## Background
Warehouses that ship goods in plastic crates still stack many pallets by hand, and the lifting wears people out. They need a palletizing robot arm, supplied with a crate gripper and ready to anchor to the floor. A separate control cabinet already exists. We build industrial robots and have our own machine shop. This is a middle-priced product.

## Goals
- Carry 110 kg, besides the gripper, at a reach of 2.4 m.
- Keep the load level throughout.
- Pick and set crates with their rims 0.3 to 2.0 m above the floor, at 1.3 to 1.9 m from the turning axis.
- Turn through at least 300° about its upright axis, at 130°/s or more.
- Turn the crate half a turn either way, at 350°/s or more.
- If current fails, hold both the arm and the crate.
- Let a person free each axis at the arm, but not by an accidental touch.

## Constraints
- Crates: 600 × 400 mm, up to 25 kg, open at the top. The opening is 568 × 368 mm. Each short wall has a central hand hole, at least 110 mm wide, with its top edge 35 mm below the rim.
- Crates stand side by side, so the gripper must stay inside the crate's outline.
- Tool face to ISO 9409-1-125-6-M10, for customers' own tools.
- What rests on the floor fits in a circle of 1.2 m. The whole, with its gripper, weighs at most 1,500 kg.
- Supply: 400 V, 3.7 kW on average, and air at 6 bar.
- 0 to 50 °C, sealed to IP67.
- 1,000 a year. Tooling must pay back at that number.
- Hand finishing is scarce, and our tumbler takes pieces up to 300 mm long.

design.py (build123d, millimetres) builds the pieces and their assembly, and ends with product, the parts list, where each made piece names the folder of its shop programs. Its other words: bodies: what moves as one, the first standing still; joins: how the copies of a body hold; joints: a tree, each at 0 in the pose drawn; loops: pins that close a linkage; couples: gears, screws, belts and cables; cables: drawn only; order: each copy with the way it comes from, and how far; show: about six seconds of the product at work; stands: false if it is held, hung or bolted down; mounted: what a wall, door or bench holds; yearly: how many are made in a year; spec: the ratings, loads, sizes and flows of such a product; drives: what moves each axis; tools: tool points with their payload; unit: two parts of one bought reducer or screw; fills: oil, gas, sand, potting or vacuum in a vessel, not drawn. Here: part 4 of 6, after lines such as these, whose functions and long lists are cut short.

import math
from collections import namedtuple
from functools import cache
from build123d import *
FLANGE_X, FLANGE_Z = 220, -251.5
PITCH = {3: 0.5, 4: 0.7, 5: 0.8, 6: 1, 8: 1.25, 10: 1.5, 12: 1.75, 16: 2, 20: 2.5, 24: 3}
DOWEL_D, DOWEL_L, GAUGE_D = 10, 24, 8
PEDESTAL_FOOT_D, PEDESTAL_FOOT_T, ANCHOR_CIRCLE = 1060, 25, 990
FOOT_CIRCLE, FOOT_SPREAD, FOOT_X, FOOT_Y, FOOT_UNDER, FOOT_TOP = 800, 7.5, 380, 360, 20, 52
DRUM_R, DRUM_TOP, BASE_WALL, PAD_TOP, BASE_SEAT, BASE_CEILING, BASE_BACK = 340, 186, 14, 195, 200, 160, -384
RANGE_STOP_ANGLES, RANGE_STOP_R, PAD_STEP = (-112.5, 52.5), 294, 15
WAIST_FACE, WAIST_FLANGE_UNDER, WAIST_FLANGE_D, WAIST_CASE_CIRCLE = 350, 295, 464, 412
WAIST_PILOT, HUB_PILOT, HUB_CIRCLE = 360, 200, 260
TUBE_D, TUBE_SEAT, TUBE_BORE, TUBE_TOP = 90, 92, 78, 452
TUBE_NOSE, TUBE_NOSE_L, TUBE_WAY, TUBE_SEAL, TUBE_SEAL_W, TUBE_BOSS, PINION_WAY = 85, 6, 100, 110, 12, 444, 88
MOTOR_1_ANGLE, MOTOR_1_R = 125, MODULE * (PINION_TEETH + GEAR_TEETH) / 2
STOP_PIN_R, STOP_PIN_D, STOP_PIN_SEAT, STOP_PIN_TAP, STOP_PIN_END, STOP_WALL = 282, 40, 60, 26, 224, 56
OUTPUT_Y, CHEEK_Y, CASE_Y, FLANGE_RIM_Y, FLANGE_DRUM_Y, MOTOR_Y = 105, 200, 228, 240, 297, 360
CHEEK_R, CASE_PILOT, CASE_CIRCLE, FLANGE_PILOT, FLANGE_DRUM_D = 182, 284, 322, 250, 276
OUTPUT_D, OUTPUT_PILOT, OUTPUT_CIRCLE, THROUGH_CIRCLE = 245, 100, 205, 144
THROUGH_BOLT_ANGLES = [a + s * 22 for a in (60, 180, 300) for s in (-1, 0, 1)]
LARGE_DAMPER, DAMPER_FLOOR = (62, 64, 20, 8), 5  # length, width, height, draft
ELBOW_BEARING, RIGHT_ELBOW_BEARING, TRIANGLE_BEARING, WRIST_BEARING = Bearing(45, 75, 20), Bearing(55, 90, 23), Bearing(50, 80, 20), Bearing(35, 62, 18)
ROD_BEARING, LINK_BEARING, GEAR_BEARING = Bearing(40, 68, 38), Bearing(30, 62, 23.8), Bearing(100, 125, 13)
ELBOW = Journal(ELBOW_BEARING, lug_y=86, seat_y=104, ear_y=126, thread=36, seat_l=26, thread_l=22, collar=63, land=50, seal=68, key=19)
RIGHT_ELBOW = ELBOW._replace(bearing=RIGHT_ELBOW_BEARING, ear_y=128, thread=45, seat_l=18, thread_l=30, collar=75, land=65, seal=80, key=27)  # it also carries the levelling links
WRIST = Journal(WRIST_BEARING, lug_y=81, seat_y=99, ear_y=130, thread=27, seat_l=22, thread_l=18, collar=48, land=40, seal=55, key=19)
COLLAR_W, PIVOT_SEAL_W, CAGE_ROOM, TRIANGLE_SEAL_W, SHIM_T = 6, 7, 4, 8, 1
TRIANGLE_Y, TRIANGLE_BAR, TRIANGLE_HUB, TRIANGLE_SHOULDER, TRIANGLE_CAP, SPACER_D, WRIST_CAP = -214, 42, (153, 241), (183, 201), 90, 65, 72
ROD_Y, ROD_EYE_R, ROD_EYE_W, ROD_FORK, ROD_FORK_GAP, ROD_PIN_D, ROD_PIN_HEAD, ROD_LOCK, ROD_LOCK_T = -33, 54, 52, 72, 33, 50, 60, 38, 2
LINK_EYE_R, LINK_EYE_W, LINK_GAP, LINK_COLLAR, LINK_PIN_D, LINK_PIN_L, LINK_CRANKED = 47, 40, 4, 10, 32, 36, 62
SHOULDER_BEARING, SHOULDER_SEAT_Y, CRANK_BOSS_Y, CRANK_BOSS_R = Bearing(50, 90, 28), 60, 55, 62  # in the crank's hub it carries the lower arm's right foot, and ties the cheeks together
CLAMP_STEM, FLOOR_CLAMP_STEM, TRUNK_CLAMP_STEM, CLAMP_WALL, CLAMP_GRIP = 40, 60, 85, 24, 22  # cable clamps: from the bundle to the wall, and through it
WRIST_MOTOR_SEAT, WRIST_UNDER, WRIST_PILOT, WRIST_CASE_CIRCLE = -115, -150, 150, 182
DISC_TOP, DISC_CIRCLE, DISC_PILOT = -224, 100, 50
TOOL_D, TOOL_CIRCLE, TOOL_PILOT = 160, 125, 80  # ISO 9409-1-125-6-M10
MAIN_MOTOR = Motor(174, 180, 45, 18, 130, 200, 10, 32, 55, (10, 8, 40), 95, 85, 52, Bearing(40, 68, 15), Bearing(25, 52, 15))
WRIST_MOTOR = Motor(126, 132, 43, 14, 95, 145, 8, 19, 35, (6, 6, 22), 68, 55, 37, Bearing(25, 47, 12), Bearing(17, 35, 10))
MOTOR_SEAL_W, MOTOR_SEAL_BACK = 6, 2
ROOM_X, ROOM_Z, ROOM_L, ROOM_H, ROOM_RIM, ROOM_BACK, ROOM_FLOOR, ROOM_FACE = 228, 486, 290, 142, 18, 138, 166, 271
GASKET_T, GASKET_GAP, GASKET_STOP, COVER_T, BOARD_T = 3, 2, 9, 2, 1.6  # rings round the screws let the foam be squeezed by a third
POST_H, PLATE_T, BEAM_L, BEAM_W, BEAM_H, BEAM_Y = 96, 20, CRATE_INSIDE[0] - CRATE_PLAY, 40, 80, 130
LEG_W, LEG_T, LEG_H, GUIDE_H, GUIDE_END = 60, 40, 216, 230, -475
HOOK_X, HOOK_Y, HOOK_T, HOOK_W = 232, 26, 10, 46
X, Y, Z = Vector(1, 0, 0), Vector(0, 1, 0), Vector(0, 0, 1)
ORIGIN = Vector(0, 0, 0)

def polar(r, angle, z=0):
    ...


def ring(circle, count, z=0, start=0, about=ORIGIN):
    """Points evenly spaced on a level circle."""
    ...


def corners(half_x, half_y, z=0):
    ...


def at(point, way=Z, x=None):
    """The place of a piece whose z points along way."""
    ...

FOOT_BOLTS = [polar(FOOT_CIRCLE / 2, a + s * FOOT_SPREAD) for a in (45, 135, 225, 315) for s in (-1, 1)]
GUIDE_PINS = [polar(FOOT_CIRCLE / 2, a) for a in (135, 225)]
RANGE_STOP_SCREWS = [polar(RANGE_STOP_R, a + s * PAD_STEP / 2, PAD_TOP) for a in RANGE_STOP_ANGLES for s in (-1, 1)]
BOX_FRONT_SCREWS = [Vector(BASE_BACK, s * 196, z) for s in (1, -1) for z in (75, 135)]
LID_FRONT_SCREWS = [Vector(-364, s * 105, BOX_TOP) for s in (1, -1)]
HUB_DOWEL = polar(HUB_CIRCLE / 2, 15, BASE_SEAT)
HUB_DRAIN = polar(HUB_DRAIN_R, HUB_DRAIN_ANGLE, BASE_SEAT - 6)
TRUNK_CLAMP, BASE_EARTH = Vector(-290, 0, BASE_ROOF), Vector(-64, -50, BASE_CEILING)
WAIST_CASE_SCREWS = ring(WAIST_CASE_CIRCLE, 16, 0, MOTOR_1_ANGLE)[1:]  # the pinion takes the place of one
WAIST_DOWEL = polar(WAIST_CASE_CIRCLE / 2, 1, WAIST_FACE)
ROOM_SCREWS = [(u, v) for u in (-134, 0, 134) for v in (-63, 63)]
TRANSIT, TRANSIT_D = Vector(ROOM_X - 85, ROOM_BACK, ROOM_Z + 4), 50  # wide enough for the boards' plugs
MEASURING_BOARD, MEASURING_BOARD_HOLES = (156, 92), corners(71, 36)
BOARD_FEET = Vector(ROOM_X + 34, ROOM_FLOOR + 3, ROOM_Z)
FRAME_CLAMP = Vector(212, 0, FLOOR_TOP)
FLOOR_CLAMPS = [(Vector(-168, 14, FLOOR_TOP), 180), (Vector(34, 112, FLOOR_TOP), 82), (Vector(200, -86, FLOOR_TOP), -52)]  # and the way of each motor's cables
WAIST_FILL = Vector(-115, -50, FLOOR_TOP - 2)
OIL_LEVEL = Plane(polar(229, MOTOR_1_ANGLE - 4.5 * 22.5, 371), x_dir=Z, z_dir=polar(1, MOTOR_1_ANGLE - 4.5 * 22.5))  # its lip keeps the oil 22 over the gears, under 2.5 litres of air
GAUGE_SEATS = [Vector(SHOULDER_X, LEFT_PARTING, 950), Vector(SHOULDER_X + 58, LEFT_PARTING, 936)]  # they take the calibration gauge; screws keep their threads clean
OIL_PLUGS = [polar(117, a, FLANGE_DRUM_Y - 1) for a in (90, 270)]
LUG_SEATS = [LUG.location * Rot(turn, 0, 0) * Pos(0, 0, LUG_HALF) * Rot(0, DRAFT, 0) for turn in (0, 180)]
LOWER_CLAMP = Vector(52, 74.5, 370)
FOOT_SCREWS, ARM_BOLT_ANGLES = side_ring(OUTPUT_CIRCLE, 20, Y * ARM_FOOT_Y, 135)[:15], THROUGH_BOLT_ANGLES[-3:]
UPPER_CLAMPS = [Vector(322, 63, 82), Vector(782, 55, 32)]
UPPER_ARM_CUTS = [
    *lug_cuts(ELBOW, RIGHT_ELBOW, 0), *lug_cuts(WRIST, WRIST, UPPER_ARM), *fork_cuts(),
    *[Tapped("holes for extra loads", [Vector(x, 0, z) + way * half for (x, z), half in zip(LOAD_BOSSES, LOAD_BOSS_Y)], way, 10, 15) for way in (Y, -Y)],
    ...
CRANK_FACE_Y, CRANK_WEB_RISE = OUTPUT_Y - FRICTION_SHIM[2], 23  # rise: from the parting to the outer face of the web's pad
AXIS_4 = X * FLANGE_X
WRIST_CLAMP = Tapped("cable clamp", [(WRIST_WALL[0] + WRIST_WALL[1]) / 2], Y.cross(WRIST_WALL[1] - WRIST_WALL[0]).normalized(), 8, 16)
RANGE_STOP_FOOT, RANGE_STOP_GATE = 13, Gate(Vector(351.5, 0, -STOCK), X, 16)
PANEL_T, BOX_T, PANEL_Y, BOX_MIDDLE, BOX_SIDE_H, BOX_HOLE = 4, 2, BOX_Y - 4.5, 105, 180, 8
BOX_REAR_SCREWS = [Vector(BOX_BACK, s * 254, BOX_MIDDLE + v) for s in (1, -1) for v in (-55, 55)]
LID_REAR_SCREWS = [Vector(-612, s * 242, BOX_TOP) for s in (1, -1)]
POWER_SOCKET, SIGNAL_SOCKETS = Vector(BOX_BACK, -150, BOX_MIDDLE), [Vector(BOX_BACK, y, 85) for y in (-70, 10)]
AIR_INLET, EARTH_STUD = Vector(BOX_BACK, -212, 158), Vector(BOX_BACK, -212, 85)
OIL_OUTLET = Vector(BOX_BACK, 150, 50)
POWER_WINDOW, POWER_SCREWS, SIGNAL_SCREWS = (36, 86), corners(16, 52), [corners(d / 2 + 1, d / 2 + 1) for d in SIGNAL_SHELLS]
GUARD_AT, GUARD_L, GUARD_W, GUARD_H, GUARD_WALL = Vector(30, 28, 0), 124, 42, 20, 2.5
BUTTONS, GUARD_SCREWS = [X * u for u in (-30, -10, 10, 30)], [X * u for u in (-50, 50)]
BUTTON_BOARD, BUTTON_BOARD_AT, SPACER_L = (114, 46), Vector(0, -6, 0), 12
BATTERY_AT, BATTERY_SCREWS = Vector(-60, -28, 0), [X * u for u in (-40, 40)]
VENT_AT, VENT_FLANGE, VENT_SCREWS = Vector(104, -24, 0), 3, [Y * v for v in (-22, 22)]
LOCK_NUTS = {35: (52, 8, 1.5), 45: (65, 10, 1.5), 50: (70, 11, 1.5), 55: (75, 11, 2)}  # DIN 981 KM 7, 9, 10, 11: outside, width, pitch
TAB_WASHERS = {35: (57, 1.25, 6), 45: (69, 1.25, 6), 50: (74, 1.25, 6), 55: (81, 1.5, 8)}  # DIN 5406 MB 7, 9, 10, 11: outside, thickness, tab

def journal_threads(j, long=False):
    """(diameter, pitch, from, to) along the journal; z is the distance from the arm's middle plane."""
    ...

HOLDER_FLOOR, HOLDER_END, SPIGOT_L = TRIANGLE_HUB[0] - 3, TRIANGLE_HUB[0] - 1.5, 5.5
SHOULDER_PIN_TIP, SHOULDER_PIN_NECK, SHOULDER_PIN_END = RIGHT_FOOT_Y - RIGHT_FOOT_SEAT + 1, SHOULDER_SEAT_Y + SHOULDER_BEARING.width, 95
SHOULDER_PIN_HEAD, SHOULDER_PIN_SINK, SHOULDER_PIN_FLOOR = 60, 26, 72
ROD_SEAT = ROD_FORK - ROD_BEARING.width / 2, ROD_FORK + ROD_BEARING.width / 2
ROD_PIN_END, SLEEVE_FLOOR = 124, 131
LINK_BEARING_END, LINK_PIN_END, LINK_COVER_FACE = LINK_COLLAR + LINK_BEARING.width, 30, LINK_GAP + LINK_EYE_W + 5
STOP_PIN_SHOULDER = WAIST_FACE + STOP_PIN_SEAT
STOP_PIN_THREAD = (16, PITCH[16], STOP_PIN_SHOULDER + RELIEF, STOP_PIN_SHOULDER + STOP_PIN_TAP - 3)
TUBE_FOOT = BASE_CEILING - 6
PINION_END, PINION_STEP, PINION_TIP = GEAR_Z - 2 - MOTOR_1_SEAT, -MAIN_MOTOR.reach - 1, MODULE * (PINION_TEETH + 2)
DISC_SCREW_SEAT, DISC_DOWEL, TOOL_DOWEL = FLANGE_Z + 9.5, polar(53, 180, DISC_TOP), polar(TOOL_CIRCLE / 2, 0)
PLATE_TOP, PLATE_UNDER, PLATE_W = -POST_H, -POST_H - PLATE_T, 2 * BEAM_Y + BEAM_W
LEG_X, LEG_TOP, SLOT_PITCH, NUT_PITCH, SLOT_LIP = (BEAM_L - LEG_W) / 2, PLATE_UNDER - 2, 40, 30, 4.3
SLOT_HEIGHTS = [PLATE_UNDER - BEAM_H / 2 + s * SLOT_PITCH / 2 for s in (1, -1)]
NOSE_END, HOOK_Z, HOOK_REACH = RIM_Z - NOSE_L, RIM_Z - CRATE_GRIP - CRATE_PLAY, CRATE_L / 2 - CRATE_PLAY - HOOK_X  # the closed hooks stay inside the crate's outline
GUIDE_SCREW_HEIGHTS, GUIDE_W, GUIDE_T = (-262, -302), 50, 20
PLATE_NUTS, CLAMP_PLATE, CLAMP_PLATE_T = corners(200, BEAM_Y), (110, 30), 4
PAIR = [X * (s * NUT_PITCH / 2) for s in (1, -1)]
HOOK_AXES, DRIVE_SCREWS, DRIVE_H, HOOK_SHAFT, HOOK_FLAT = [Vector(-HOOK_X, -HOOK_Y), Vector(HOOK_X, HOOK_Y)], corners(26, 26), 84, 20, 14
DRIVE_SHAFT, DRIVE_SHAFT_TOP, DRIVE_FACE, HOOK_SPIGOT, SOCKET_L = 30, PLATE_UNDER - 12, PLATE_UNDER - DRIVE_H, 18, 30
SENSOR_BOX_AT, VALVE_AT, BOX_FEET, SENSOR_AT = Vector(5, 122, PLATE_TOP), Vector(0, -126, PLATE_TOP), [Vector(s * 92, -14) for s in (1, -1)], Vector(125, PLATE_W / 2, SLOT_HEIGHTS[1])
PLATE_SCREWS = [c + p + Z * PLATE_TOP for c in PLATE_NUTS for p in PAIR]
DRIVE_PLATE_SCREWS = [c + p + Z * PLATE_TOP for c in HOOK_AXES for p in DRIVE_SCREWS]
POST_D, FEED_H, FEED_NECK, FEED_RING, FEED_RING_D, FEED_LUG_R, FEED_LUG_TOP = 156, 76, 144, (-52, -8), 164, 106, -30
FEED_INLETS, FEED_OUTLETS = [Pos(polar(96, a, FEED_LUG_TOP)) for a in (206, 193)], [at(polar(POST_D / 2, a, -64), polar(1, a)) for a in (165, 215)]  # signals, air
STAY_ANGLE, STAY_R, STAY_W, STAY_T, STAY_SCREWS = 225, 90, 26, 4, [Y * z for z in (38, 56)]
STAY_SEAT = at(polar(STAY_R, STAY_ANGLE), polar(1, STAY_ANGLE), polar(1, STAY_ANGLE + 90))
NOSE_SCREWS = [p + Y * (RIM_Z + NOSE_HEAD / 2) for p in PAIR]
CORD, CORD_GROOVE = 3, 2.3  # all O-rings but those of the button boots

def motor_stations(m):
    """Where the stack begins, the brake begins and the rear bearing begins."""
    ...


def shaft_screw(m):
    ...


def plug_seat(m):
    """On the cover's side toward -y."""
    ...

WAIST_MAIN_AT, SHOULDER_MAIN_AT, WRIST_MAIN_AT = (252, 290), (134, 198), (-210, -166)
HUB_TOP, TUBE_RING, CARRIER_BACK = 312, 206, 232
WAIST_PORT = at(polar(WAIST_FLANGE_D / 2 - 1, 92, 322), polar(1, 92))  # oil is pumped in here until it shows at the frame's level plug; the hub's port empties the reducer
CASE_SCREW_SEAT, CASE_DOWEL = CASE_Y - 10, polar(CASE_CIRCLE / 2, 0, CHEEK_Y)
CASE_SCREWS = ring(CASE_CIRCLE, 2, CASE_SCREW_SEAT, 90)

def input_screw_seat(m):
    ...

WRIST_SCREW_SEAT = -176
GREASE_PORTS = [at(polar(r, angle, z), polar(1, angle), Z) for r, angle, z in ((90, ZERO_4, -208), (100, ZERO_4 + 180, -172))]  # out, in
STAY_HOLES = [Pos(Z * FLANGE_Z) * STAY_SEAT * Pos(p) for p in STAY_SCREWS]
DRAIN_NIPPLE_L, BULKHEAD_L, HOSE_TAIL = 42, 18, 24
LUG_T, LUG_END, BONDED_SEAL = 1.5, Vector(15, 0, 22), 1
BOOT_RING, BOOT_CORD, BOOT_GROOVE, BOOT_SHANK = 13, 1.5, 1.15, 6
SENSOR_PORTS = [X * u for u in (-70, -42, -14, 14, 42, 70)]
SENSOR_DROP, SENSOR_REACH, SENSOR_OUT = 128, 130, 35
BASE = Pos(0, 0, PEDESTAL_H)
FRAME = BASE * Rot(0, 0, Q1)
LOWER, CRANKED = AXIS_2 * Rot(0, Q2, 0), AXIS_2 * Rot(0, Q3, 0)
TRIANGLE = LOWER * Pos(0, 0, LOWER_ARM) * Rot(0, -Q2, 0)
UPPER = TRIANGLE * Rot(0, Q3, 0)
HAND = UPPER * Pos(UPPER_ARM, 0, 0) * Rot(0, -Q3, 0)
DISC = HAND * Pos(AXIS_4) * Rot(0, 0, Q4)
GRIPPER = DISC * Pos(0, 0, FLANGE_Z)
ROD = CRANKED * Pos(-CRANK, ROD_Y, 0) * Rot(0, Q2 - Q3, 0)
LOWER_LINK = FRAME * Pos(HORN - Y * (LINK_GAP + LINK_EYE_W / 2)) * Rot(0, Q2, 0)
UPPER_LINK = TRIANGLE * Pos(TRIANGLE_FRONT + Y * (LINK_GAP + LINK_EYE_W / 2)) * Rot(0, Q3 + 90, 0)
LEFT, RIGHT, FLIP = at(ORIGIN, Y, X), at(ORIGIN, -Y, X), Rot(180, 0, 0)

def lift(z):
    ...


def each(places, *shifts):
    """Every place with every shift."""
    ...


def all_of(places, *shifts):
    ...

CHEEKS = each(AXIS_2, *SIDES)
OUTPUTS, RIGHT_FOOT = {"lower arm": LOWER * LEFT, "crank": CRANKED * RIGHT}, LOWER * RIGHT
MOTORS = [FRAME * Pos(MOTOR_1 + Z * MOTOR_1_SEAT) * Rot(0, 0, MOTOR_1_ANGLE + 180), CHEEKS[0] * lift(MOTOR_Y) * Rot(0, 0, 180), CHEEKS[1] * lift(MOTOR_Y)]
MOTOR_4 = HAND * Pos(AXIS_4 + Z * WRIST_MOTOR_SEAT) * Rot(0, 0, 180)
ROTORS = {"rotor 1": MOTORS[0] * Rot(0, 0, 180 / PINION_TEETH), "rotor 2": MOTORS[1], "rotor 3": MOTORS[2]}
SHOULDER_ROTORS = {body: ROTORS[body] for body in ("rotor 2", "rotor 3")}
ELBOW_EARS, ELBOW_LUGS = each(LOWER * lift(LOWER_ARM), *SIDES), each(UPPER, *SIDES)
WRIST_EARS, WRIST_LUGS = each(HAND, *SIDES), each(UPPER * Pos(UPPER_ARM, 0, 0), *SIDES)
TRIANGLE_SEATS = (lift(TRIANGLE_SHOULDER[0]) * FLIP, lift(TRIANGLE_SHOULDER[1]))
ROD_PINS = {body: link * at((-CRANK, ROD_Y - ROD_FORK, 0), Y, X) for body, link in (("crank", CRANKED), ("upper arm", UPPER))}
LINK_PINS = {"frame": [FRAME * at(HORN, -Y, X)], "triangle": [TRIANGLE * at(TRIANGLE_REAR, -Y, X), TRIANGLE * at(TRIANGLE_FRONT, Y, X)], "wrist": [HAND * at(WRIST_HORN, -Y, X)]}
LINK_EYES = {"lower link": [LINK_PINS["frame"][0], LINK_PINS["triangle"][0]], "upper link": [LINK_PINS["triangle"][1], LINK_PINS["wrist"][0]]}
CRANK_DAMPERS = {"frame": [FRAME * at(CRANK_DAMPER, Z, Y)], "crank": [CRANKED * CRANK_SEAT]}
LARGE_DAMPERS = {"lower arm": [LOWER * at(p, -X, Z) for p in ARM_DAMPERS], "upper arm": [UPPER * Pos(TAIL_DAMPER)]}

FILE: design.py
DAMPERS = {**LARGE_DAMPERS, "lower arm": LARGE_DAMPERS["lower arm"] + each(LOWER, *LUG_SEATS), **CRANK_DAMPERS}
MOTOR_CLAMPS = [FRAME * Pos(p) * Rot(0, 0, angle) for p, angle in FLOOR_CLAMPS]
ARM_CLAMPS = {"lower arm": [LOWER * at(LOWER_CLAMP, -Y, Z)], "upper arm": [UPPER * at(p, -Y, (1, 0, -0.11)) for p in UPPER_CLAMPS]}

HAND_CLAMP, BASE_CLAMP = HAND * at(WRIST_CLAMP.points[0], WRIST_CLAMP.out, -Y), BASE * Pos(TRUNK_CLAMP) * FLIP
OIL_IN, OIL_OUT = BASE * at(HUB_DRAIN, -Z, X), BASE * at(OIL_OUTLET, -X, -Y)
COVER = FRAME * at((ROOM_X, ROOM_FACE + GASKET_GAP, ROOM_Z), Y, X)
GUARD = COVER * Pos(GUARD_AT) * lift(COVER_T + BONDED_SEAL)
BUTTON_PCB = COVER * Pos(GUARD_AT) * lift(-SPACER_L - BOARD_T)
MEASURING_PCB = FRAME * at(BOARD_FEET + Y * SPACER_L, Y, X)
MOTOR_HEADERS, TRUNK_HEADER, LINK_HEADER, BATTERY_HEADER = [Vector(u, 37, BOARD_T) for u in (-48, -16, 16, 48)], Vector(-40, -37, BOARD_T), Vector(0, -37, BOARD_T), Vector(50, -37, BOARD_T)
BUTTON_HEADER = Vector(-35, -22, 0)
POWER_IN, SIGNAL_IN, AIR_IN, EARTH_IN = BASE * at(POWER_SOCKET, -X, -Y), [BASE * at(p, -X, -Y) for p in SIGNAL_SOCKETS], BASE * at(AIR_INLET, -X, -Y), BASE * at(EARTH_STUD, -X, -Y)
EARTH_LUGS = [EARTH_IN * lift(6.8) * Rot(0, 0, -90), EARTH_IN * lift(-PANEL_T) * FLIP * Rot(0, 0, 90), BASE * at(BASE_EARTH, -Z, -Y)]
BOX_SCREWS = [BASE * at(p - X * BOX_T, -X) for p in BOX_FRONT_SCREWS + BOX_REAR_SCREWS] + each(BASE * lift(BOX_T), *LID_FRONT_SCREWS, *LID_REAR_SCREWS)
LEGS = [GRIPPER * at((p.X, p.Y, 0), Y * math.copysign(1, p.Y), X * -math.copysign(1, p.Y)) for p in corners(LEG_X, PLATE_W / 2)]
HOOKS = {"hook 1": GRIPPER * Pos(HOOK_AXES[0]) * Rot(0, 0, 90), "hook 2": GRIPPER * Pos(HOOK_AXES[1]) * Rot(0, 0, 270)}
STAND = GRIPPER * at(SENSOR_AT, Y, X)
SENSOR = STAND * at((-SENSOR_REACH, SENSOR_DROP, SENSOR_OUT), -Y, X)
SENSOR_PLUGS = each(GRIPPER * Pos(SENSOR_BOX_AT) * lift(16), *SENSOR_PORTS)
FEED = HAND * Pos(AXIS_4 + Z * FLANGE_Z)
FEED_IN, FEED_OUT = each(FEED, *FEED_INLETS), each(GRIPPER, *FEED_OUTLETS)

# ================================================================ the parts list: what each piece is, and where its copies sit on which body
PIECES, PLACES = {}, {}
WHITE, BLUE, STEEL, ZINC, BLACK, ALUMINIUM = "#f1eee4 paint", "#1b1e33 paint", "steel", "zinc steel", "black plastic", "aluminium"


def listed(name, places, entry):
    PIECES[name] = entry
    PLACES[name] = [(body, place) for body, some in places.items() for place in (some if isinstance(some, list) else [some])]


def made(name, material, finish, places, **more):
    listed(name, places, {"folder": name.lower().replace(" ", "_"), "material": material, "finish": finish, **more})


def bought(name, what, places, **more):
    listed(name, places, {"bought": what, **more})


def thread(male, d, start, end, pitch=0):
    return {"male": male, "d": d, "pitch": pitch or PITCH[d], "from": list(Vector(start)), "to": list(Vector(end))}


def taps(d, points, run, pitch=0):
    return [thread(False, d, p, Vector(p) + run, pitch) for p in points]


def stud(d, length, pitch=0):
    return [thread(True, d, ORIGIN, Z * -length, pitch)]


def cut_threads(threads):
    return [thread(True, d, Z * a, Z * b, pitch) for d, pitch, a, b in threads]


def locked_nut(kind, d, places):
    (_, width, pitch), size = LOCK_NUTS[d], d // 5
    bought(f"{kind} tab washer", f"tab washer MB {size}", {"upper arm": places}, finish=STEEL, grams=2 * size)
    bought(f"{kind} lock nut", f"lock nut KM {size}, M{d}x{pitch}", {"upper arm": each(places, lift(TAB_WASHERS[d][1]))}, finish=STEEL, grams=12 * size, threads=taps(d, [ORIGIN], Z * width, pitch))


def copies(name, piece):
    return [place * piece for _, place in PLACES[name]]


# pedestal and base
made("Pedestal foot", "mild steel S235", BLUE, {"base": Pos()})
made("Pedestal shell", "mild steel S235", BLUE, {"base": lift(PEDESTAL_FOOT_T)})
made("Pedestal top", "mild steel S235", BLUE, {"base": BASE})
made("Base", "ductile iron", WHITE, {"base": BASE})
bought("Guide pin", "locating pin 25 x 68 with a long cone and a shank of 20, hardened", {"base": BASE * Pos(GUIDE_PINS[0])}, finish=STEEL, grams=200)
bought("Diamond guide pin", "diamond locating pin 25 x 68 with a long cone and a shank of 20, hardened", {"base": BASE * Pos(GUIDE_PINS[1])}, finish=STEEL, grams=170)
bought("Foot washer", "ISO7089 M24", {"base": each(BASE * lift(FOOT_TOP), *FOOT_BOLTS)})
bought("Foot bolt", "ISO4017 M24x90", {"base": each(BASE * lift(FOOT_TOP + 4), *FOOT_BOLTS)})
made("Range stop", "ductile iron", "black paint", {"base": [BASE * lift(PAD_TOP) * Rot(0, 0, a) for a in RANGE_STOP_ANGLES]})
bought("Range stop screw", "ISO4762 M12x35", {"base": each(BASE * lift(RANGE_STOP_FOOT), *RANGE_STOP_SCREWS)})  # class 12.9
made("Box side", "steel DC01", ZINC, {"base": each(BASE * lift(BOX_MIDDLE), Pos(), FLIP)})
made("Connector panel", "steel DC01", ZINC, {"base": BASE})
made("Box lid", "steel DC01", ZINC, {"base": BASE})
bought("Box nut", "CLINCH M6", {"base": [BASE * at(p + X * PANEL_T, X) for p in BOX_REAR_SCREWS] + [BASE * at(p - Z * PANEL_T, -Z) for p in LID_REAR_SCREWS]})
bought("Box washer", "ISO7089 M6", {"base": BOX_SCREWS}, finish=ZINC)
bought("Box screw", "ISO4762 M6x12", {"base": each(BOX_SCREWS, lift(1.6))}, finish=ZINC)
# The box keeps fingers and splashes off, and drains. The harness is sealed in itself: its sockets come with their backs potted onto the cables' jackets
bought("Power socket", "heavy-duty socket, 18 poles + PE, 40 A 690 V, keyed, IP67 with flange seal and potted back", {"base": POWER_IN}, finish="grey paint", material=ALUMINIUM, grams=260)
bought("Power plug", "heavy-duty plug with latched hood, 18 poles + PE, 40 A 690 V, IP67", {"base": POWER_IN}, finish="grey paint", material=ALUMINIUM, grams=380)
bought("Signal socket", "round bayonet socket, shell 16, 19 poles, 5 A, keyed, IP67 with flange seal and potted back", {"base": SIGNAL_IN[0]}, finish=STEEL, grams=45)
bought("Signal plug", "round bayonet plug, shell 16, 19 poles, 5 A, IP67", {"base": SIGNAL_IN[0]}, finish=STEEL, grams=70)
bought("Tool signal socket", "round bayonet socket, shell 14, 12 poles, 5 A, keyed, IP67 with flange seal and potted back", {"base": SIGNAL_IN[1]}, finish=STEEL, grams=35)
bought("Tool signal plug", "round bayonet plug, shell 14, 12 poles, 5 A, IP67", {"base": SIGNAL_IN[1]}, finish=STEEL, grams=55)
bought("Socket screw", "ISO4762 M4x10", {"base": each(POWER_IN * lift(5), *POWER_SCREWS) + [socket * Pos(p + Z * 3) for socket, screws in zip(SIGNAL_IN, SIGNAL_SCREWS) for p in screws]}, finish=ZINC)
bought("Air inlet", "bulkhead elbow M16x1.5 for 10 mm hose, 10 bar", {"base": AIR_IN}, finish=BLACK, material="brass", grams=110, threads=stud(16, 22, 1.5))
bought("Air inlet nut", "lock nut M16x1.5", {"base": AIR_IN * lift(-PANEL_T - 6)}, finish="brass", grams=10, threads=taps(16, [ORIGIN], Z * 6, 1.5))
bought("Earth lug", "cable lug 10 mm2 M8, angled", {"base": EARTH_LUGS}, finish=ZINC, material="copper", grams=8)
bought("Earth stud", "ISO4762 M8x25", {"base": EARTH_LUGS[1] * lift(LUG_T)}, finish=ZINC)
bought("Earth nut", "ISO4032 M8", {"base": [EARTH_IN, EARTH_LUGS[0] * lift(LUG_T)]})
bought("Earth screw, thread lock", "ISO4762 M8x16", {"base": EARTH_LUGS[2] * lift(LUG_T)}, finish=ZINC)

# axis 1; at all reducers and motors the screws are of class 12.9, tightened by torque
WAIST_UNIT = "hollow cycloidal reducer, size 320 with the robot maker's flanges, ratio 35.61, 3136 N m, with main bearings and centre gear"
bought("Waist reducer hub", WAIST_UNIT, {"base": BASE}, finish=WHITE, material=STEEL, grams=58000, threads=taps(16, ring(HUB_CIRCLE, 12, BASE_SEAT), Z * 30) + taps(16, [HUB_DRAIN], Z * 15, 1.5))
bought("Waist reducer case", WAIST_UNIT, {"frame": FRAME}, finish=WHITE, material=STEEL, grams=40000, threads=taps(16, [WAIST_PORT.position], Plane(WAIST_PORT).z_dir * -16, 1.5))
bought("Waist main bearing inner ring", WAIST_UNIT, {"base": each(BASE, *map(lift, WAIST_MAIN_AT))}, finish=STEEL, grams=1400)
bought("Waist main bearing outer ring", WAIST_UNIT, {"frame": each(FRAME, *map(lift, WAIST_MAIN_AT))}, finish=STEEL, grams=1300)
bought("Waist reducer seal", WAIST_UNIT, {"frame": FRAME * lift(240.5)}, finish="black rubber", material="rubber NBR", grams=180)
bought("Centre gear", WAIST_UNIT, {"centre gear": FRAME * Rot(0, 0, MOTOR_1_ANGLE)}, finish=STEEL, grams=11000)
GEAR_SEATS = each(FRAME, lift(HUB_TOP - GEAR_BEARING.width), lift(WAIST_FACE + 6))
bought("Centre gear bearing inner ring", "ball bearing 61820-2RS, 100 x 125 x 13", {"centre gear": GEAR_SEATS}, finish=STEEL, grams=160)
bought("Centre gear bearing outer ring", "ball bearing 61820-2RS, 100 x 125 x 13", dict(zip(("base", "frame"), GEAR_SEATS)), finish=STEEL, grams=150)
bought("Hub screw", "ISO4762 M16x65", {"base": each(BASE * lift(BASE_CEILING) * FLIP, *ring(HUB_CIRCLE, 12))})
bought("Waist case screw", "ISO4762 M12x80", {"frame": [FRAME * at(p + Z * WAIST_FLANGE_UNDER, -Z) for p in WAIST_CASE_SCREWS]}, finish=WHITE)
SEATED = CORD_GROOVE - CORD / 2
bought("Hub O-ring", "ORING 212x3", {"base": BASE * lift(BASE_SEAT + SEATED)})
bought("Tube O-ring", "ORING 90x3", {"base": BASE * lift(TUBE_RING)})
bought("Waist case O-ring", "O-ring 390 x 3, laid in a shaped groove", {"frame": FRAME * lift(WAIST_FACE - SEATED)}, finish="black rubber", material="rubber NBR", grams=11)
made("Cable tube", "steel C45", "blackened steel", {"base": BASE})
bought("Cable tube seal", "radial shaft seal 90 x 110 x 12 with dust lip", {"frame": FRAME * lift(TUBE_BOSS) * FLIP}, finish="black rubber", material="rubber NBR", grams=50)
bought("Tube grommet", "cable bushing for a 78 bore, with a rounded mouth", {"base": each(BASE, lift(TUBE_TOP), lift(TUBE_FOOT) * FLIP)}, finish="black rubber", material="rubber NBR", grams=30)
bought("Drain nipple", "long swivel nipple M16x1.5 with seal, barbed tail and crimp sleeve for oil hose 8 x 12", {"base": OIL_IN}, finish=ZINC, grams=100, threads=stud(16, 12, 1.5))
bought("Oil outlet", "self-closing bulkhead oil coupling M16x1.5 with dust cap, barbed tail and crimp sleeve for oil hose 8 x 12", {"base": OIL_OUT}, finish=BLACK, material=STEEL, grams=115, threads=stud(16, BULKHEAD_L, 1.5))
bought("Oil level plug", "taper screw plug DIN 906 M16x1.5 with sealant", {"frame": FRAME * OIL_LEVEL.location}, finish=WHITE, material=STEEL, grams=12, threads=stud(16, 10, 1.5))
bought("Drain nut", "lock nut M16x1.5 for a bulkhead", {"base": OIL_OUT * lift(-PANEL_T - 6)}, finish=ZINC, grams=10, threads=taps(16, [ORIGIN], Z * 6, 1.5))
made("Frame", "ductile iron", WHITE, {"frame": FRAME}, threads=taps(16, [(STOP_PIN_R, 0, STOP_PIN_SHOULDER)], Z * STOP_PIN_TAP))
made("Stop pin", "alloy steel 42CrMo4", WHITE, {"frame": FRAME * Pos(STOP_PIN_R, 0, 0)}, threads=cut_threads([STOP_PIN_THREAD]))  # with thread lock
bought("Gauge seat screw", "ISO4762 M8x12", {"frame": each(FRAME, *GAUGE_SEATS)}, finish=WHITE)
made("Waist pinion", "alloy steel 42CrMo4", STEEL, {"rotor 1": ROTORS["rotor 1"]})
bought("Pinion washer", "shaft end washer 11 x 40 x 5", {"rotor 1": ROTORS["rotor 1"] * lift(PINION_STEP - 5)}, finish=STEEL, grams=45)
bought("Pinion screw, thread lock", "ISO4762 M10x25", {"rotor 1": ROTORS["rotor 1"] * lift(PINION_STEP - 5) * FLIP})

# Motors. They give their lasting torque up to about 2000 rpm, which the mean speed of a cycle stays under, and run faster only in mid-move.
# Wound for 1.6 N m an ampere, they make 97 V at 1000 rpm, and 368 V at the 3800 rpm of the fastest axis.
MOTOR_UNITS = [("Main motor", "AC servo motor 5 kW 400 V, 24 N m, 15 A, 4000 rpm at most, with shaft seal, resolver, thermistor and 24 V brake 32 N m", MAIN_MOTOR, {"frame": MOTORS}, ROTORS, 1),
               ("Wrist motor", "AC servo motor 1.8 kW 400 V, 8 N m, 5 A, 4000 rpm at most, with shaft seal, resolver, thermistor and 24 V brake 11 N m", WRIST_MOTOR, {"wrist": MOTOR_4}, {"rotor 4": MOTOR_4}, 0.35)]
for kind, unit, motor, stators, rotors, share in MOTOR_UNITS:
    for piece, finish, material, grams in (("housing", WHITE, ALUMINIUM, 5500), ("cover", WHITE, ALUMINIUM, 900), ("stator", "copper", STEEL, 9000), ("brake", "blackened steel", STEEL, 3000),
                                           ("resolver", "copper", STEEL, 300), ("plug", WHITE, ALUMINIUM, 200)):
        bought(f"{kind} {piece}", unit, all_of(stators, plug_seat(motor) if piece == "plug" else Pos()), finish=finish, material=material, grams=round(grams * share))
    bought(f"{kind} rotor", unit, rotors, finish=STEEL, grams=round(6500 * share), threads=taps(shaft_screw(motor), [Z * -motor.reach], Z * 2.6 * shaft_screw(motor)))
    bought(f"{kind} shaft seal", unit, all_of(stators, lift(MOTOR_SEAL_BACK) * FLIP), finish="black rubber", material="rubber FKM", grams=round(12 * share))
    for end, z in (("front", 4), ("rear", motor_stations(motor)[2])):
        bought(f"{kind} {end} bearing inner ring", unit, all_of(rotors, lift(z)), finish=STEEL, grams=round(80 * share))
        bought(f"{kind} {end} bearing outer ring", unit, all_of(stators, lift(z)), finish=STEEL, grams=round(80 * share))
    bought(f"{kind} key", "parallel key DIN 6885 A {} x {} x {}".format(*motor.key), rotors, finish=STEEL, grams=round(22 * share))

# axes 2 and 3
SHOULDER_UNIT = "cycloidal reducer, size 380 with the robot maker's flanges, ratio 185, 3724 N m, with main bearings and input gear"
bought("Shoulder reducer case", SHOULDER_UNIT, {"frame": CHEEKS}, finish=WHITE, material=STEEL, grams=17000)
bought("Shoulder reducer carrier", SHOULDER_UNIT, OUTPUTS, finish=WHITE, material=STEEL, grams=28000, threads=taps(12, ring(OUTPUT_CIRCLE, 20, OUTPUT_Y, 9), Z * 24))
bought("Shoulder main bearing inner ring", SHOULDER_UNIT, all_of(OUTPUTS, *map(lift, SHOULDER_MAIN_AT)), finish=STEEL, grams=1200)
bought("Shoulder main bearing outer ring", SHOULDER_UNIT, {"frame": each(CHEEKS, *map(lift, SHOULDER_MAIN_AT))}, finish=STEEL, grams=1100)
bought("Shoulder reducer seal", SHOULDER_UNIT, {"frame": each(CHEEKS, lift(119))}, finish="black rubber", material="rubber NBR", grams=150)
bought("Shoulder input gear", SHOULDER_UNIT, SHOULDER_ROTORS, finish=STEEL, grams=1100)
bought("Shoulder input screw, thread lock", "ISO4762 M10x35", all_of(SHOULDER_ROTORS, lift(input_screw_seat(MAIN_MOTOR)) * FLIP))
bought("Shoulder case screw", "ISO4762 M8x35", {"frame": each(CHEEKS, *CASE_SCREWS)})
bought("Shoulder case pin", "diamond locating pin 10 x 24, hardened and ground", {"frame": each(CHEEKS, CASE_DOWEL - Z * (DOWEL_L / 2))}, finish=STEEL, grams=13)
made("Motor flange", "ductile iron", WHITE, {"frame": CHEEKS})
bought("Flange screw", "ISO4762 M12x60", {"frame": each(CHEEKS, *ring(CASE_CIRCLE, 16, FLANGE_RIM_Y, 11.25))}, finish=WHITE)
bought("Main motor screw", "ISO4762 M10x35", {"frame": each(MOTORS, *ring(MAIN_MOTOR.circle, 4, MAIN_MOTOR.flange, 45))}, finish=WHITE)
bought("Main motor O-ring", "ORING 140x3", {"frame": each(MOTORS, lift(SEATED))})
bought("Flange O-ring", "ORING 258x3", {"frame": each(CHEEKS, lift(CASE_Y - SEATED))})
bought("Output O-ring", "ORING 172x3", all_of(OUTPUTS, lift(OUTPUT_Y + SEATED)))
bought("Output pilot O-ring", "ORING 108x3", all_of(OUTPUTS, lift(OUTPUT_Y + SEATED)))
bought("Oil plug", "screw plug DIN 908 M16x1.5 with seal", {"frame": [CHEEKS[0] * Pos(OIL_PLUGS[1]), CHEEKS[1] * Pos(OIL_PLUGS[0]), FRAME * Pos(WAIST_FILL)]}, finish=WHITE, material=STEEL, grams=28, threads=stud(16, 12, 1.5))
bought("Oil drain coupling", "self-closing oil quick coupling M16x1.5 with dust cap", {"frame": [CHEEKS[0] * Pos(OIL_PLUGS[0]), CHEEKS[1] * Pos(OIL_PLUGS[1]), FRAME * WAIST_PORT]}, finish=BLACK, material=STEEL, grams=90, threads=stud(16, 12, 1.5))
made("Lower arm", "ductile iron", WHITE, {"lower arm": LOWER})
bought("Lower arm screw", "ISO4762 M12x50", {"lower arm": [LOWER * at(p, -Y, X) for p in FOOT_SCREWS]}, finish=WHITE)
bought("Lower arm bolt", "ISO4762 M16x150", {"lower arm": each(OUTPUTS["lower arm"], *[polar(THROUGH_CIRCLE / 2, a, CARRIER_BACK) for a in ARM_BOLT_ANGLES])})
made("Crank", "ductile iron", WHITE, {"crank": CRANKED})
bought("Crank bolt", "ISO4762 M16x150", {"crank": each(OUTPUTS["crank"], *[polar(THROUGH_CIRCLE / 2, a, CARRIER_BACK) for a in THROUGH_BOLT_ANGLES])})
bought("Friction shim", "diamond-coated steel friction shim 118 x 168 x 0.1, with nine holes of 17.5 and one of 11", {"crank": OUTPUTS["crank"] * lift(CRANK_FACE_Y)}, finish=STEEL, grams=7)
made("Shoulder pin", "alloy steel 42CrMo4", STEEL, {"lower arm": RIGHT_FOOT})
made("Shoulder spacer", "steel C45", STEEL, {"lower arm": RIGHT_FOOT})
bought("Shoulder bearing inner ring", "sealed spherical roller bearing BS2-2210-2RS, 50 x 90 x 28", {"lower arm": RIGHT_FOOT * lift(SHOULDER_SEAT_Y)}, finish=STEEL, grams=420)
bought("Shoulder bearing outer ring", "sealed spherical roller bearing BS2-2210-2RS, 50 x 90 x 28", {"crank": OUTPUTS["crank"] * lift(SHOULDER_SEAT_Y)}, finish=STEEL, grams=280)
bought("Shoulder circlip", "circlip DIN 472 90 x 3", {"crank": OUTPUTS["crank"] * lift(SHOULDER_PIN_NECK)}, finish="blackened steel", material="spring steel", grams=36, flexible=True)
bought("Shoulder pin screw, thread lock", "ISO4762 M16x70", {"lower arm": RIGHT_FOOT * lift(SHOULDER_PIN_FLOOR)})
PINS = {"base": BASE * at(HUB_DOWEL, Z, HUB_DOWEL - Z * BASE_SEAT), "frame": FRAME * at(WAIST_DOWEL, -Z, WAIST_DOWEL - Z * WAIST_FACE), **all_of(OUTPUTS, polar(THROUGH_CIRCLE / 2, 0, OUTPUT_Y)),
        "gripper": [DISC * Pos(DISC_DOWEL), *each(GRIPPER, TOOL_DOWEL, TOOL_DOWEL - Z * FEED_H)]}
bought("Diamond pin", "diamond locating pin 10 x 24, hardened", all_of(PINS, lift(-DOWEL_L / 2)), finish=STEEL, grams=13)
made("Large damper", "rubber NBR", "black rubber", LARGE_DAMPERS)
made("Small damper", "TPU", "white plastic", {"lower arm": each(LOWER, *LUG_SEATS)})
made("Crank damper", "TPU", "white plastic", CRANK_DAMPERS)
bought("Damper sleeve", "flanged spacer sleeve 8.4 x 10 x 4", DAMPERS, finish=ZINC, grams=2)
bought("Damper screw, thread lock", "ISO7380 M8x20", all_of(DAMPERS, lift(DAMPER_FLOOR + 0.5)), finish=ZINC)

# elbow, rod and levelling links; the journals are set with thread lock, and their nuts are drawn home with 90 N m
made("Upper arm", "ductile iron", WHITE, {"upper arm": UPPER}, threads=[t for f in UPPER_ARM_CUTS if f.name == "journal thread" for t in taps(f.d, f.points, f.out * -f.depth, f.pitch)])
made("Left elbow journal", "alloy steel 42CrMo4", STEEL, {"upper arm": ELBOW_LUGS[0]}, threads=cut_threads(journal_threads(ELBOW)))
made("Right elbow journal", "alloy steel 42CrMo4", STEEL, {"upper arm": ELBOW_LUGS[1]}, threads=cut_threads(journal_threads(RIGHT_ELBOW, True)))
made("Wrist journal", "alloy steel 42CrMo4", STEEL, {"upper arm": WRIST_LUGS}, threads=cut_threads(journal_threads(WRIST)))
for kind, j, number, nut, lugs, ears in (("Elbow", ELBOW, 32009, 9, ELBOW_LUGS[0], {"lower arm": ELBOW_EARS[0]}), ("Right elbow", RIGHT_ELBOW, 32011, 11, ELBOW_LUGS[1], {"lower arm": ELBOW_EARS[1]}),
                                         ("Wrist", WRIST, 32007, 7, WRIST_LUGS, {"wrist": WRIST_EARS})):
    bearing = "tapered roller bearing {} X, {} x {} x {}".format(number, *j.bearing)
    bought(f"{kind} bearing inner ring", bearing, {"upper arm": each(lugs, lift(j.seat_y))}, finish=STEEL, grams=24 * nut)
    bought(f"{kind} bearing outer ring", bearing, all_of(ears, lift(j.seat_y)), finish=STEEL, grams=12 * nut)
    bought(f"{kind} shim", f"ground shim ring {j.bearing.d} x {j.bearing.d + 5}, chosen from 0.5 to 1.5 in steps of 0.02", {"upper arm": each(lugs, lift(j.seat_y - SHIM_T))}, finish=STEEL, grams=3)
    locked_nut(kind, j.bearing.d, each(lugs, lift(j.seat_y + j.bearing.width)))
    bought(f"{kind} seal", f"radial shaft seal {j.land} x {j.seal} x {PIVOT_SEAL_W}", all_of(ears, lift(j.seat_y - CAGE_ROOM - PIVOT_SEAL_W)), finish="black rubber", material="rubber NBR", grams=15)
made("Elbow cap", "aluminium 6061-T6", WHITE, {"lower arm": ELBOW_EARS[0]})
made("Elbow spacer", "alloy steel 42CrMo4", STEEL, {"upper arm": ELBOW_LUGS[1]})
made("Elbow seal holder", "aluminium 6061-T6", WHITE, {"lower arm": ELBOW_EARS[1]})
bought("Elbow outer seal", "radial shaft seal 65 x 80 x 8 with dust lip", {"lower arm": ELBOW_EARS[1] * lift(HOLDER_FLOOR) * FLIP}, finish="black rubber", material="rubber NBR", grams=18)
made("Triangle", "ductile iron", WHITE, {"triangle": TRIANGLE})
bought("Triangle bearing inner ring", "tapered roller bearing 32010 X, 50 x 80 x 20", {"upper arm": each(ELBOW_LUGS[1], *TRIANGLE_SEATS)}, finish=STEEL, grams=250)
bought("Triangle bearing outer ring", "tapered roller bearing 32010 X, 50 x 80 x 20", {"triangle": each(TRIANGLE * RIGHT, *TRIANGLE_SEATS)}, finish=STEEL, grams=120)
locked_nut("Triangle", TRIANGLE_BEARING.d, ELBOW_LUGS[1] * lift(TRIANGLE_SHOULDER[1] + TRIANGLE_BEARING.width))  # it sets its two bearings against the spacer
bought("Triangle seal", "radial shaft seal 65 x 80 x 8", {"triangle": TRIANGLE * RIGHT * lift(TRIANGLE_HUB[0] + 1)}, finish="black rubber", material="rubber NBR", grams=18)
bought("Triangle cap", "end cover VK 90 x 8", {"triangle": TRIANGLE * RIGHT * lift(TRIANGLE_HUB[1] - 8)}, finish=WHITE, material="rubber NBR", grams=45)
bought("Wrist cap", "end cover VK 72 x 8", {"wrist": each(WRIST_EARS, lift(WRIST.ear_y - 8))}, finish=WHITE, material="rubber NBR", grams=38)
made("Parallel rod", "ductile iron", WHITE, {"parallel rod": ROD})
made("Rod pin", "alloy steel 42CrMo4", WHITE, ROD_PINS)
made("Rod sleeve", "steel C45", WHITE, ROD_PINS)
bought("Rod bearing inner ring", "double-row cylindrical roller bearing NNF 5008-2LS, 40 x 68 x 38", all_of(ROD_PINS, lift(ROD_SEAT[0])), finish=STEEL, grams=330)
bought("Rod bearing outer ring", "double-row cylindrical roller bearing NNF 5008-2LS, 40 x 68 x 38", {"parallel rod": each(list(ROD_PINS.values()), lift(ROD_SEAT[0]))}, finish=STEEL, grams=240)
bought("Rod circlip", "circlip DIN 472 68 x 2.5", {"parallel rod": each(list(ROD_PINS.values()), lift(ROD_SEAT[1]))}, finish="blackened steel", material="spring steel", grams=20, flexible=True)
bought("Rod sleeve screw, thread lock", "ISO4762 M12x30", all_of(ROD_PINS, lift(SLEEVE_FLOOR)), finish=WHITE)
bought("Rod lock washer", "large washer ISO 7093 M8", all_of(ROD_PINS, Pos(ROD_LOCK, 0, -ROD_LOCK_T)), finish=WHITE, material=STEEL, grams=6)
bought("Rod lock screw, thread lock", "ISO4762 M8x16", all_of(ROD_PINS, Pos(ROD_LOCK, 0, -ROD_LOCK_T) * FLIP), finish=WHITE)
made("Lower link", "ductile iron", WHITE, {"lower link": LOWER_LINK})
made("Upper link", "ductile iron", WHITE, {"upper link": UPPER_LINK})
made("Link pin", "alloy steel 42CrMo4", STEEL, LINK_PINS)
made("Link cover", "steel C45", WHITE, LINK_PINS)
bought("Link bearing inner ring", "double-row ball bearing 3206-2RS, 30 x 62 x 23.8", all_of(LINK_PINS, lift(LINK_COLLAR)), finish=STEEL, grams=170)
bought("Link bearing outer ring", "double-row ball bearing 3206-2RS, 30 x 62 x 23.8", all_of(LINK_EYES, lift(LINK_COLLAR)), finish=STEEL, grams=130)
bought("Link circlip", "circlip DIN 472 62 x 2", all_of(LINK_EYES, lift(LINK_BEARING_END)), finish="blackened steel", material="spring steel", grams=11, flexible=True)
bought("Link cover screw, thread lock", "ISO10642 M10x40", all_of(LINK_PINS, lift(LINK_COVER_FACE)), finish=WHITE)

# wrist
WRIST_UNIT = "cycloidal reducer, size 40 with the robot maker's flanges, ratio 57, 412 N m, greased, with main bearings and input gear"
WRIST_AXIS = HAND * Pos(AXIS_4)
made("Wrist housing", "ductile iron", WHITE, {"wrist": HAND})
bought("Wrist reducer case", WRIST_UNIT, {"wrist": WRIST_AXIS}, finish=WHITE, material=STEEL, grams=4000,
       threads=[t for port in GREASE_PORTS for t in taps(8, [port.position], Plane(port).z_dir * -10, 1)] + taps(6, [hole.position for hole in STAY_HOLES], polar(-11, STAY_ANGLE)))
bought("Grease plug", "screw plug DIN 908 M8x1 with seal", {"wrist": each(WRIST_AXIS, *GREASE_PORTS)}, finish="blackened steel", grams=5, threads=stud(8, 8, 1))
bought("Wrist reducer carrier", WRIST_UNIT, {"gripper": DISC}, finish=STEEL, grams=4600, threads=taps(8, ring(DISC_CIRCLE, 12, DISC_TOP, 15), Z * 16))
bought("Wrist main bearing inner ring", WRIST_UNIT, {"gripper": each(DISC, *map(lift, WRIST_MAIN_AT))}, finish=STEEL, grams=200)
bought("Wrist main bearing outer ring", WRIST_UNIT, {"wrist": each(WRIST_AXIS, *map(lift, WRIST_MAIN_AT))}, finish=STEEL, grams=170)
bought("Wrist reducer seal", WRIST_UNIT, {"wrist": WRIST_AXIS * lift(-221.5)}, finish="black rubber", material="rubber NBR", grams=60)
bought("Wrist input gear", WRIST_UNIT, {"rotor 4": MOTOR_4}, finish=STEEL, grams=180)
bought("Wrist input screw, thread lock", "ISO4762 M6x20", {"rotor 4": MOTOR_4 * lift(input_screw_seat(WRIST_MOTOR)) * FLIP})
bought("Wrist case screw", "ISO4762 M8x40", {"wrist": each(WRIST_AXIS * lift(WRIST_SCREW_SEAT) * FLIP, *ring(WRIST_CASE_CIRCLE, 12))}, finish=WHITE)
bought("Wrist motor screw", "ISO4762 M8x30", {"wrist": each(MOTOR_4, *ring(WRIST_MOTOR.circle, 4, WRIST_MOTOR.flange, 45))}, finish=WHITE)
bought("Wrist motor O-ring", "ORING 102x3", {"wrist": MOTOR_4 * lift(SEATED)})
bought("Wrist case O-ring", "ORING 156x3", {"wrist": WRIST_AXIS * lift(WRIST_UNDER - SEATED)})
made("Turning disc", "steel C45", "blackened steel", {"gripper": DISC})
bought("Disc screw", "ISO4762 M8x30", {"gripper": each(DISC * lift(DISC_SCREW_SEAT) * FLIP, *ring(DISC_CIRCLE, 12, 0, 15))})

# boards and harness
made("Measuring board", "FR4", "green plastic", {"frame": MEASURING_PCB})
made("Brake release board", "FR4", "green plastic", {"frame": BUTTON_PCB})
made("Cover gasket", "foam", "black rubber", {"frame": COVER * lift(-GASKET_T)})  # closed-cell rubber
bought("Gasket stop", "spacer ring 6.4 x 9 x 2", {"frame": each(COVER * lift(-GASKET_GAP), *map(Vector, ROOM_SCREWS))}, finish="stainless steel", grams=0.5)
made("Board cover", "stainless steel 304", "stainless steel", {"frame": COVER})
made("Button guard", "ABS", BLACK, {"frame": GUARD})
BOOTS = each(COVER * Pos(GUARD_AT) * lift(COVER_T), *BUTTONS)
bought("Button boot", "panel bush M12x0.75 with a bonded sealing boot, for a 9 mm push button, IP67", {"frame": BOOTS}, finish="grey plastic", material="stainless steel", grams=6, threads=stud(12, BOOT_SHANK, 0.75))
bought("Boot O-ring", "ORING 13x1.5", {"frame": each(BOOTS, lift(BOOT_GROOVE - BOOT_CORD / 2))})
bought("Boot nut", "panel nut M12x0.75", {"frame": each(BOOTS, lift(-COVER_T - 2.5))}, finish="stainless steel", grams=1, threads=taps(12, [ORIGIN], Z * 2.5, 0.75))
SEALED_HEADS = each(GUARD * lift(GUARD_WALL), *GUARD_SCREWS) + each(COVER * Pos(BATTERY_AT) * lift(COVER_T), *BATTERY_SCREWS) + each(COVER * Pos(VENT_AT) * lift(COVER_T + VENT_FLANGE), *VENT_SCREWS)
bought("Bonded washer", "bonded sealing washer M3, steel with a rubber lip", {"frame": each(GUARD * lift(-BONDED_SEAL), *GUARD_SCREWS) + SEALED_HEADS}, finish=ZINC, grams=0.3)
bought("Board spacer", "hexagon spacer M3 x 12, male and female", {"frame": each(MEASURING_PCB * lift(-SPACER_L), *MEASURING_BOARD_HOLES)}, finish="brass", grams=3, threads=stud(3, 6) + taps(3, [Z * SPACER_L], Z * -8))
bought("Cover spacer", "hexagon spacer M3 x 12, female", {"frame": each(BUTTON_PCB * lift(BOARD_T), *GUARD_SCREWS)}, finish="brass", grams=2, threads=taps(3, [ORIGIN], Z * SPACER_L))
bought("Board screw", "ISO4762 M3x6", {"frame": each(MEASURING_PCB * lift(BOARD_T), *MEASURING_BOARD_HOLES) + each(BUTTON_PCB * FLIP, *GUARD_SCREWS)})
bought("Guard screw", "ISO4762 M3x12", {"frame": each(SEALED_HEADS[:2], lift(BONDED_SEAL))}, finish=ZINC)
bought("Battery screw", "ISO4762 M3x8", {"frame": each(SEALED_HEADS[2:4], lift(BONDED_SEAL))}, finish=ZINC)
bought("Cover screw", "ISO4762 M6x16", {"frame": each(COVER * lift(COVER_T), *map(Vector, ROOM_SCREWS))}, finish=ZINC)
bought("Vent", "flanged membrane vent 32 x 60 with a moulded-in sealing bead, IP67", {"frame": COVER * Pos(VENT_AT) * lift(COVER_T)}, finish="white paint", material=ALUMINIUM, grams=20)
bought("Vent screw", "ISO4762 M3x10", {"frame": each(SEALED_HEADS[4:], lift(BONDED_SEAL))}, finish=ZINC)
bought("Vent nut", "ISO4032 M3", {"frame": each(COVER * Pos(VENT_AT) * lift(-2.4), *VENT_SCREWS)})
bought("Back-up battery", "primary back-up battery pack 7.2 V with fuse and lead", {"frame": COVER * Pos(BATTERY_AT) * FLIP}, finish=BLACK, grams=60, threads=taps(3, BATTERY_SCREWS, Z * 6))
bought("Brake button", "tactile switch 12 x 12, 24 V 50 mA", {"frame": each(BUTTON_PCB * lift(BOARD_T), *BUTTONS)}, finish="grey plastic", grams=4)
bought("Resolver plug", "connector JST XH, 10 poles, header and plug", {"frame": each(MEASURING_PCB, *MOTOR_HEADERS)}, finish="white plastic", grams=2)
bought("Trunk plug", "connector JST XH, 16 poles, header and plug", {"frame": MEASURING_PCB * Pos(TRUNK_HEADER)}, finish="white plastic", grams=3)
bought("Brake link plug", "connector JST XH, 6 poles, header and plug", {"frame": [MEASURING_PCB * Pos(LINK_HEADER), BUTTON_PCB * Pos(BUTTON_HEADER) * FLIP]}, finish="white plastic", grams=1)
bought("Battery plug", "connector JST XH, 2 poles, header and plug", {"frame": MEASURING_PCB * Pos(BATTERY_HEADER)}, finish="white plastic", grams=1)
bought("Cable transit", "split cable gland for a 50 hole, expanding, 5 cables", {"frame": FRAME * Pos(TRANSIT)}, finish="black rubber", material="rubber EPDM", grams=110)
CLAMP = {"finish": BLACK, "material": STEEL, "threads": stud(8, 13)}
bought("Cable clamp", "harness saddle 28 with stud M8", {"frame": FRAME * Pos(FRAME_CLAMP)}, grams=70, **CLAMP)
bought("Arm cable clamp", "harness saddle 28, tapped M8", ARM_CLAMPS, grams=55, **CLAMP | {"threads": taps(8, [ORIGIN], Z * 17)})
bought("Clamp screw, thread lock", "ISO7380 M8x35", all_of(ARM_CLAMPS, lift(-CLAMP_GRIP) * FLIP), finish=WHITE)
bought("Motor cable clamp", "harness saddle 21 on a long post with stud M8", {"frame": MOTOR_CLAMPS, "wrist": HAND_CLAMP}, grams=100, **CLAMP)
bought("Trunk clamp", "harness saddle 47 on a long post with stud M8", {"base": BASE_CLAMP}, grams=140, **CLAMP)
STRAP = {"finish": BLACK, "material": "PA6", "grams": 1, "flexible": True}
bought("Harness strap", "cable tie 6 x 200", all_of({"frame": FRAME * Pos(FRAME_CLAMP), **ARM_CLAMPS}, lift(CLAMP_STEM)), **STRAP)
bought("Cable strap", "cable tie 6 x 150", all_of({"frame": MOTOR_CLAMPS, "wrist": HAND_CLAMP}, lift(FLOOR_CLAMP_STEM)), **STRAP)
bought("Trunk strap", "cable tie 6 x 300", {"base": BASE_CLAMP * lift(TRUNK_CLAMP_STEM)}, **STRAP)

# gripper
FEED_UNIT = "rotary feed-through for ISO 9409-1-125-6-M10: slip ring of 12 poles, 60 V 2 A, and one air way, 10 bar, 120 rpm"
bought("Feed-through rotor", FEED_UNIT, {"gripper": GRIPPER}, finish="black anodised", material=ALUMINIUM, grams=2900, threads=taps(12, [FEED_OUTLETS[0].position], Plane(FEED_OUTLETS[0]).z_dir * -10, 1))
bought("Feed-through ring", FEED_UNIT, {"wrist": FEED}, finish="black anodised", material=ALUMINIUM, grams=900, threads=taps(12, [FEED_INLETS[0].position], Z * -10, 1))
bought("Feed-through plug", "plug M12, 12 poles, 1.5 A, keyed", {"wrist": FEED_IN[0], "gripper": FEED_OUT[0]}, finish=BLACK, grams=20, threads=stud(12, 9, 1))
made("Torque stay", "steel DC01", ZINC, {"wrist": FEED * STAY_SEAT})
bought("Stay screw, thread lock", "ISO4762 M6x12", {"wrist": each(FEED * STAY_SEAT * lift(STAY_T), *STAY_SCREWS)}, finish=ZINC)
made("Gripper post", "aluminium 6061-T6", "black anodised", {"gripper": GRIPPER})
made("Gripper plate", "aluminium 6061-T6", ALUMINIUM, {"gripper": GRIPPER})
made("Gripper beam", "aluminium 6063-T6", ALUMINIUM, {"gripper": each(GRIPPER * lift(PLATE_UNDER - BEAM_H / 2), Y * BEAM_Y, Y * -BEAM_Y)})
made("Gripper leg", "aluminium 6061-T6", ALUMINIUM, {"gripper": LEGS})
made("Crate guide", "aluminium 6061-T6", ALUMINIUM, {"gripper": each(LEGS, lift(-GUIDE_T))})
made("Crate nose", "aluminium 6061-T6", ALUMINIUM, {"gripper": LEGS})
bought("Nose screw", "ISO4762 M8x35", {"gripper": each(LEGS, *[Pos(p - Z * GUIDE_T) * FLIP for p in NOSE_SCREWS])}, finish=ZINC)
made("Crate hook", "mild steel S235", "blackened steel", HOOKS)
bought("Tool screw", "ISO4762 M10x130", {"gripper": each(GRIPPER * lift(PLATE_UNDER) * FLIP, *ring(TOOL_CIRCLE, 6, 0, 30))})
SLOT_NUTS = each(GRIPPER * lift(PLATE_UNDER), *PLATE_NUTS) + each(LEGS, *[Y * z for z in SLOT_HEIGHTS]) + [STAND]
bought("Slot nut", "double slot nut 8, 2 x M8", {"gripper": each(SLOT_NUTS, lift(-SLOT_LIP))}, finish=STEEL, grams=36, threads=taps(8, PAIR, Z * -6.5))
made("Clamp plate", "steel DC01", "blackened steel", {"gripper": each(GRIPPER * lift(PLATE_TOP), *PLATE_NUTS)})
bought("Beam screw", "ISO4762 M8x35", {"gripper": each(GRIPPER * lift(CLAMP_PLATE_T), *PLATE_SCREWS)}, finish=ZINC)
bought("Plate screw", "ISO4762 M8x30", {"gripper": each(GRIPPER, *DRIVE_PLATE_SCREWS)}, finish=ZINC)
bought("Leg screw", "ISO4762 M8x50", {"gripper": each(LEGS, *[p + Vector(0, z, LEG_T) for z in SLOT_HEIGHTS for p in PAIR])}, finish=ZINC)
bought("Guide screw", "ISO4762 M8x55", {"gripper": each(LEGS, *[p + Vector(0, z, LEG_T) for z in GUIDE_SCREW_HEIGHTS for p in PAIR])}, finish=ZINC)
SWING_UNIT = "pneumatic rotary actuator, vane 32, 90 degrees, 10 N m at 6 bar, with hollow shaft, thrust bearing and position sensor"
bought("Swing drive body", SWING_UNIT, {"gripper": list(HOOKS.values())}, finish="black anodised", grams=900, threads=taps(8, [p + Z * PLATE_UNDER for p in DRIVE_SCREWS], Z * -16))
bought("Swing drive shaft", SWING_UNIT, HOOKS, finish=STEEL, material=STEEL, grams=580)
made("Hook rod", "steel C45", "chrome", HOOKS)
bought("Hook rod screw, thread lock", "ISO4762 M8x60", all_of(HOOKS, lift(DRIVE_SHAFT_TOP)))
bought("Hook washer", "large washer ISO 7093 M8", all_of(HOOKS, lift(HOOK_Z - HOOK_T - 2)), finish=STEEL, grams=6)
bought("Hook screw, thread lock", "ISO4762 M8x20", all_of(HOOKS, lift(HOOK_Z - HOOK_T - 2) * FLIP))
bought("Sensor box", "sensor and actuator box, 5 x M12 sockets and an M12 trunk socket of 12 poles, 24 V", {"gripper": GRIPPER * Pos(SENSOR_BOX_AT)}, finish="#d9c46a plastic", grams=220, threads=taps(12, [p + Z * 6 for p in SENSOR_PORTS], Z * 10, 1))
bought("Tool plug", "plug M12, 12 poles, 1.5 A, keyed", {"gripper": SENSOR_PLUGS[0]}, finish="yellow plastic", grams=20, threads=stud(12, 9, 1))
bought("Sensor plug", "plug M12, 4 poles, keyed", {"gripper": SENSOR_PLUGS[1:]}, finish=BLACK, grams=18, threads=stud(12, 9, 1))
bought("Valve", "5/2 double solenoid valve 24 V 1 W on its manifold", {"gripper": GRIPPER * Pos(VALVE_AT)}, finish=BLACK, material=ALUMINIUM, grams=300)
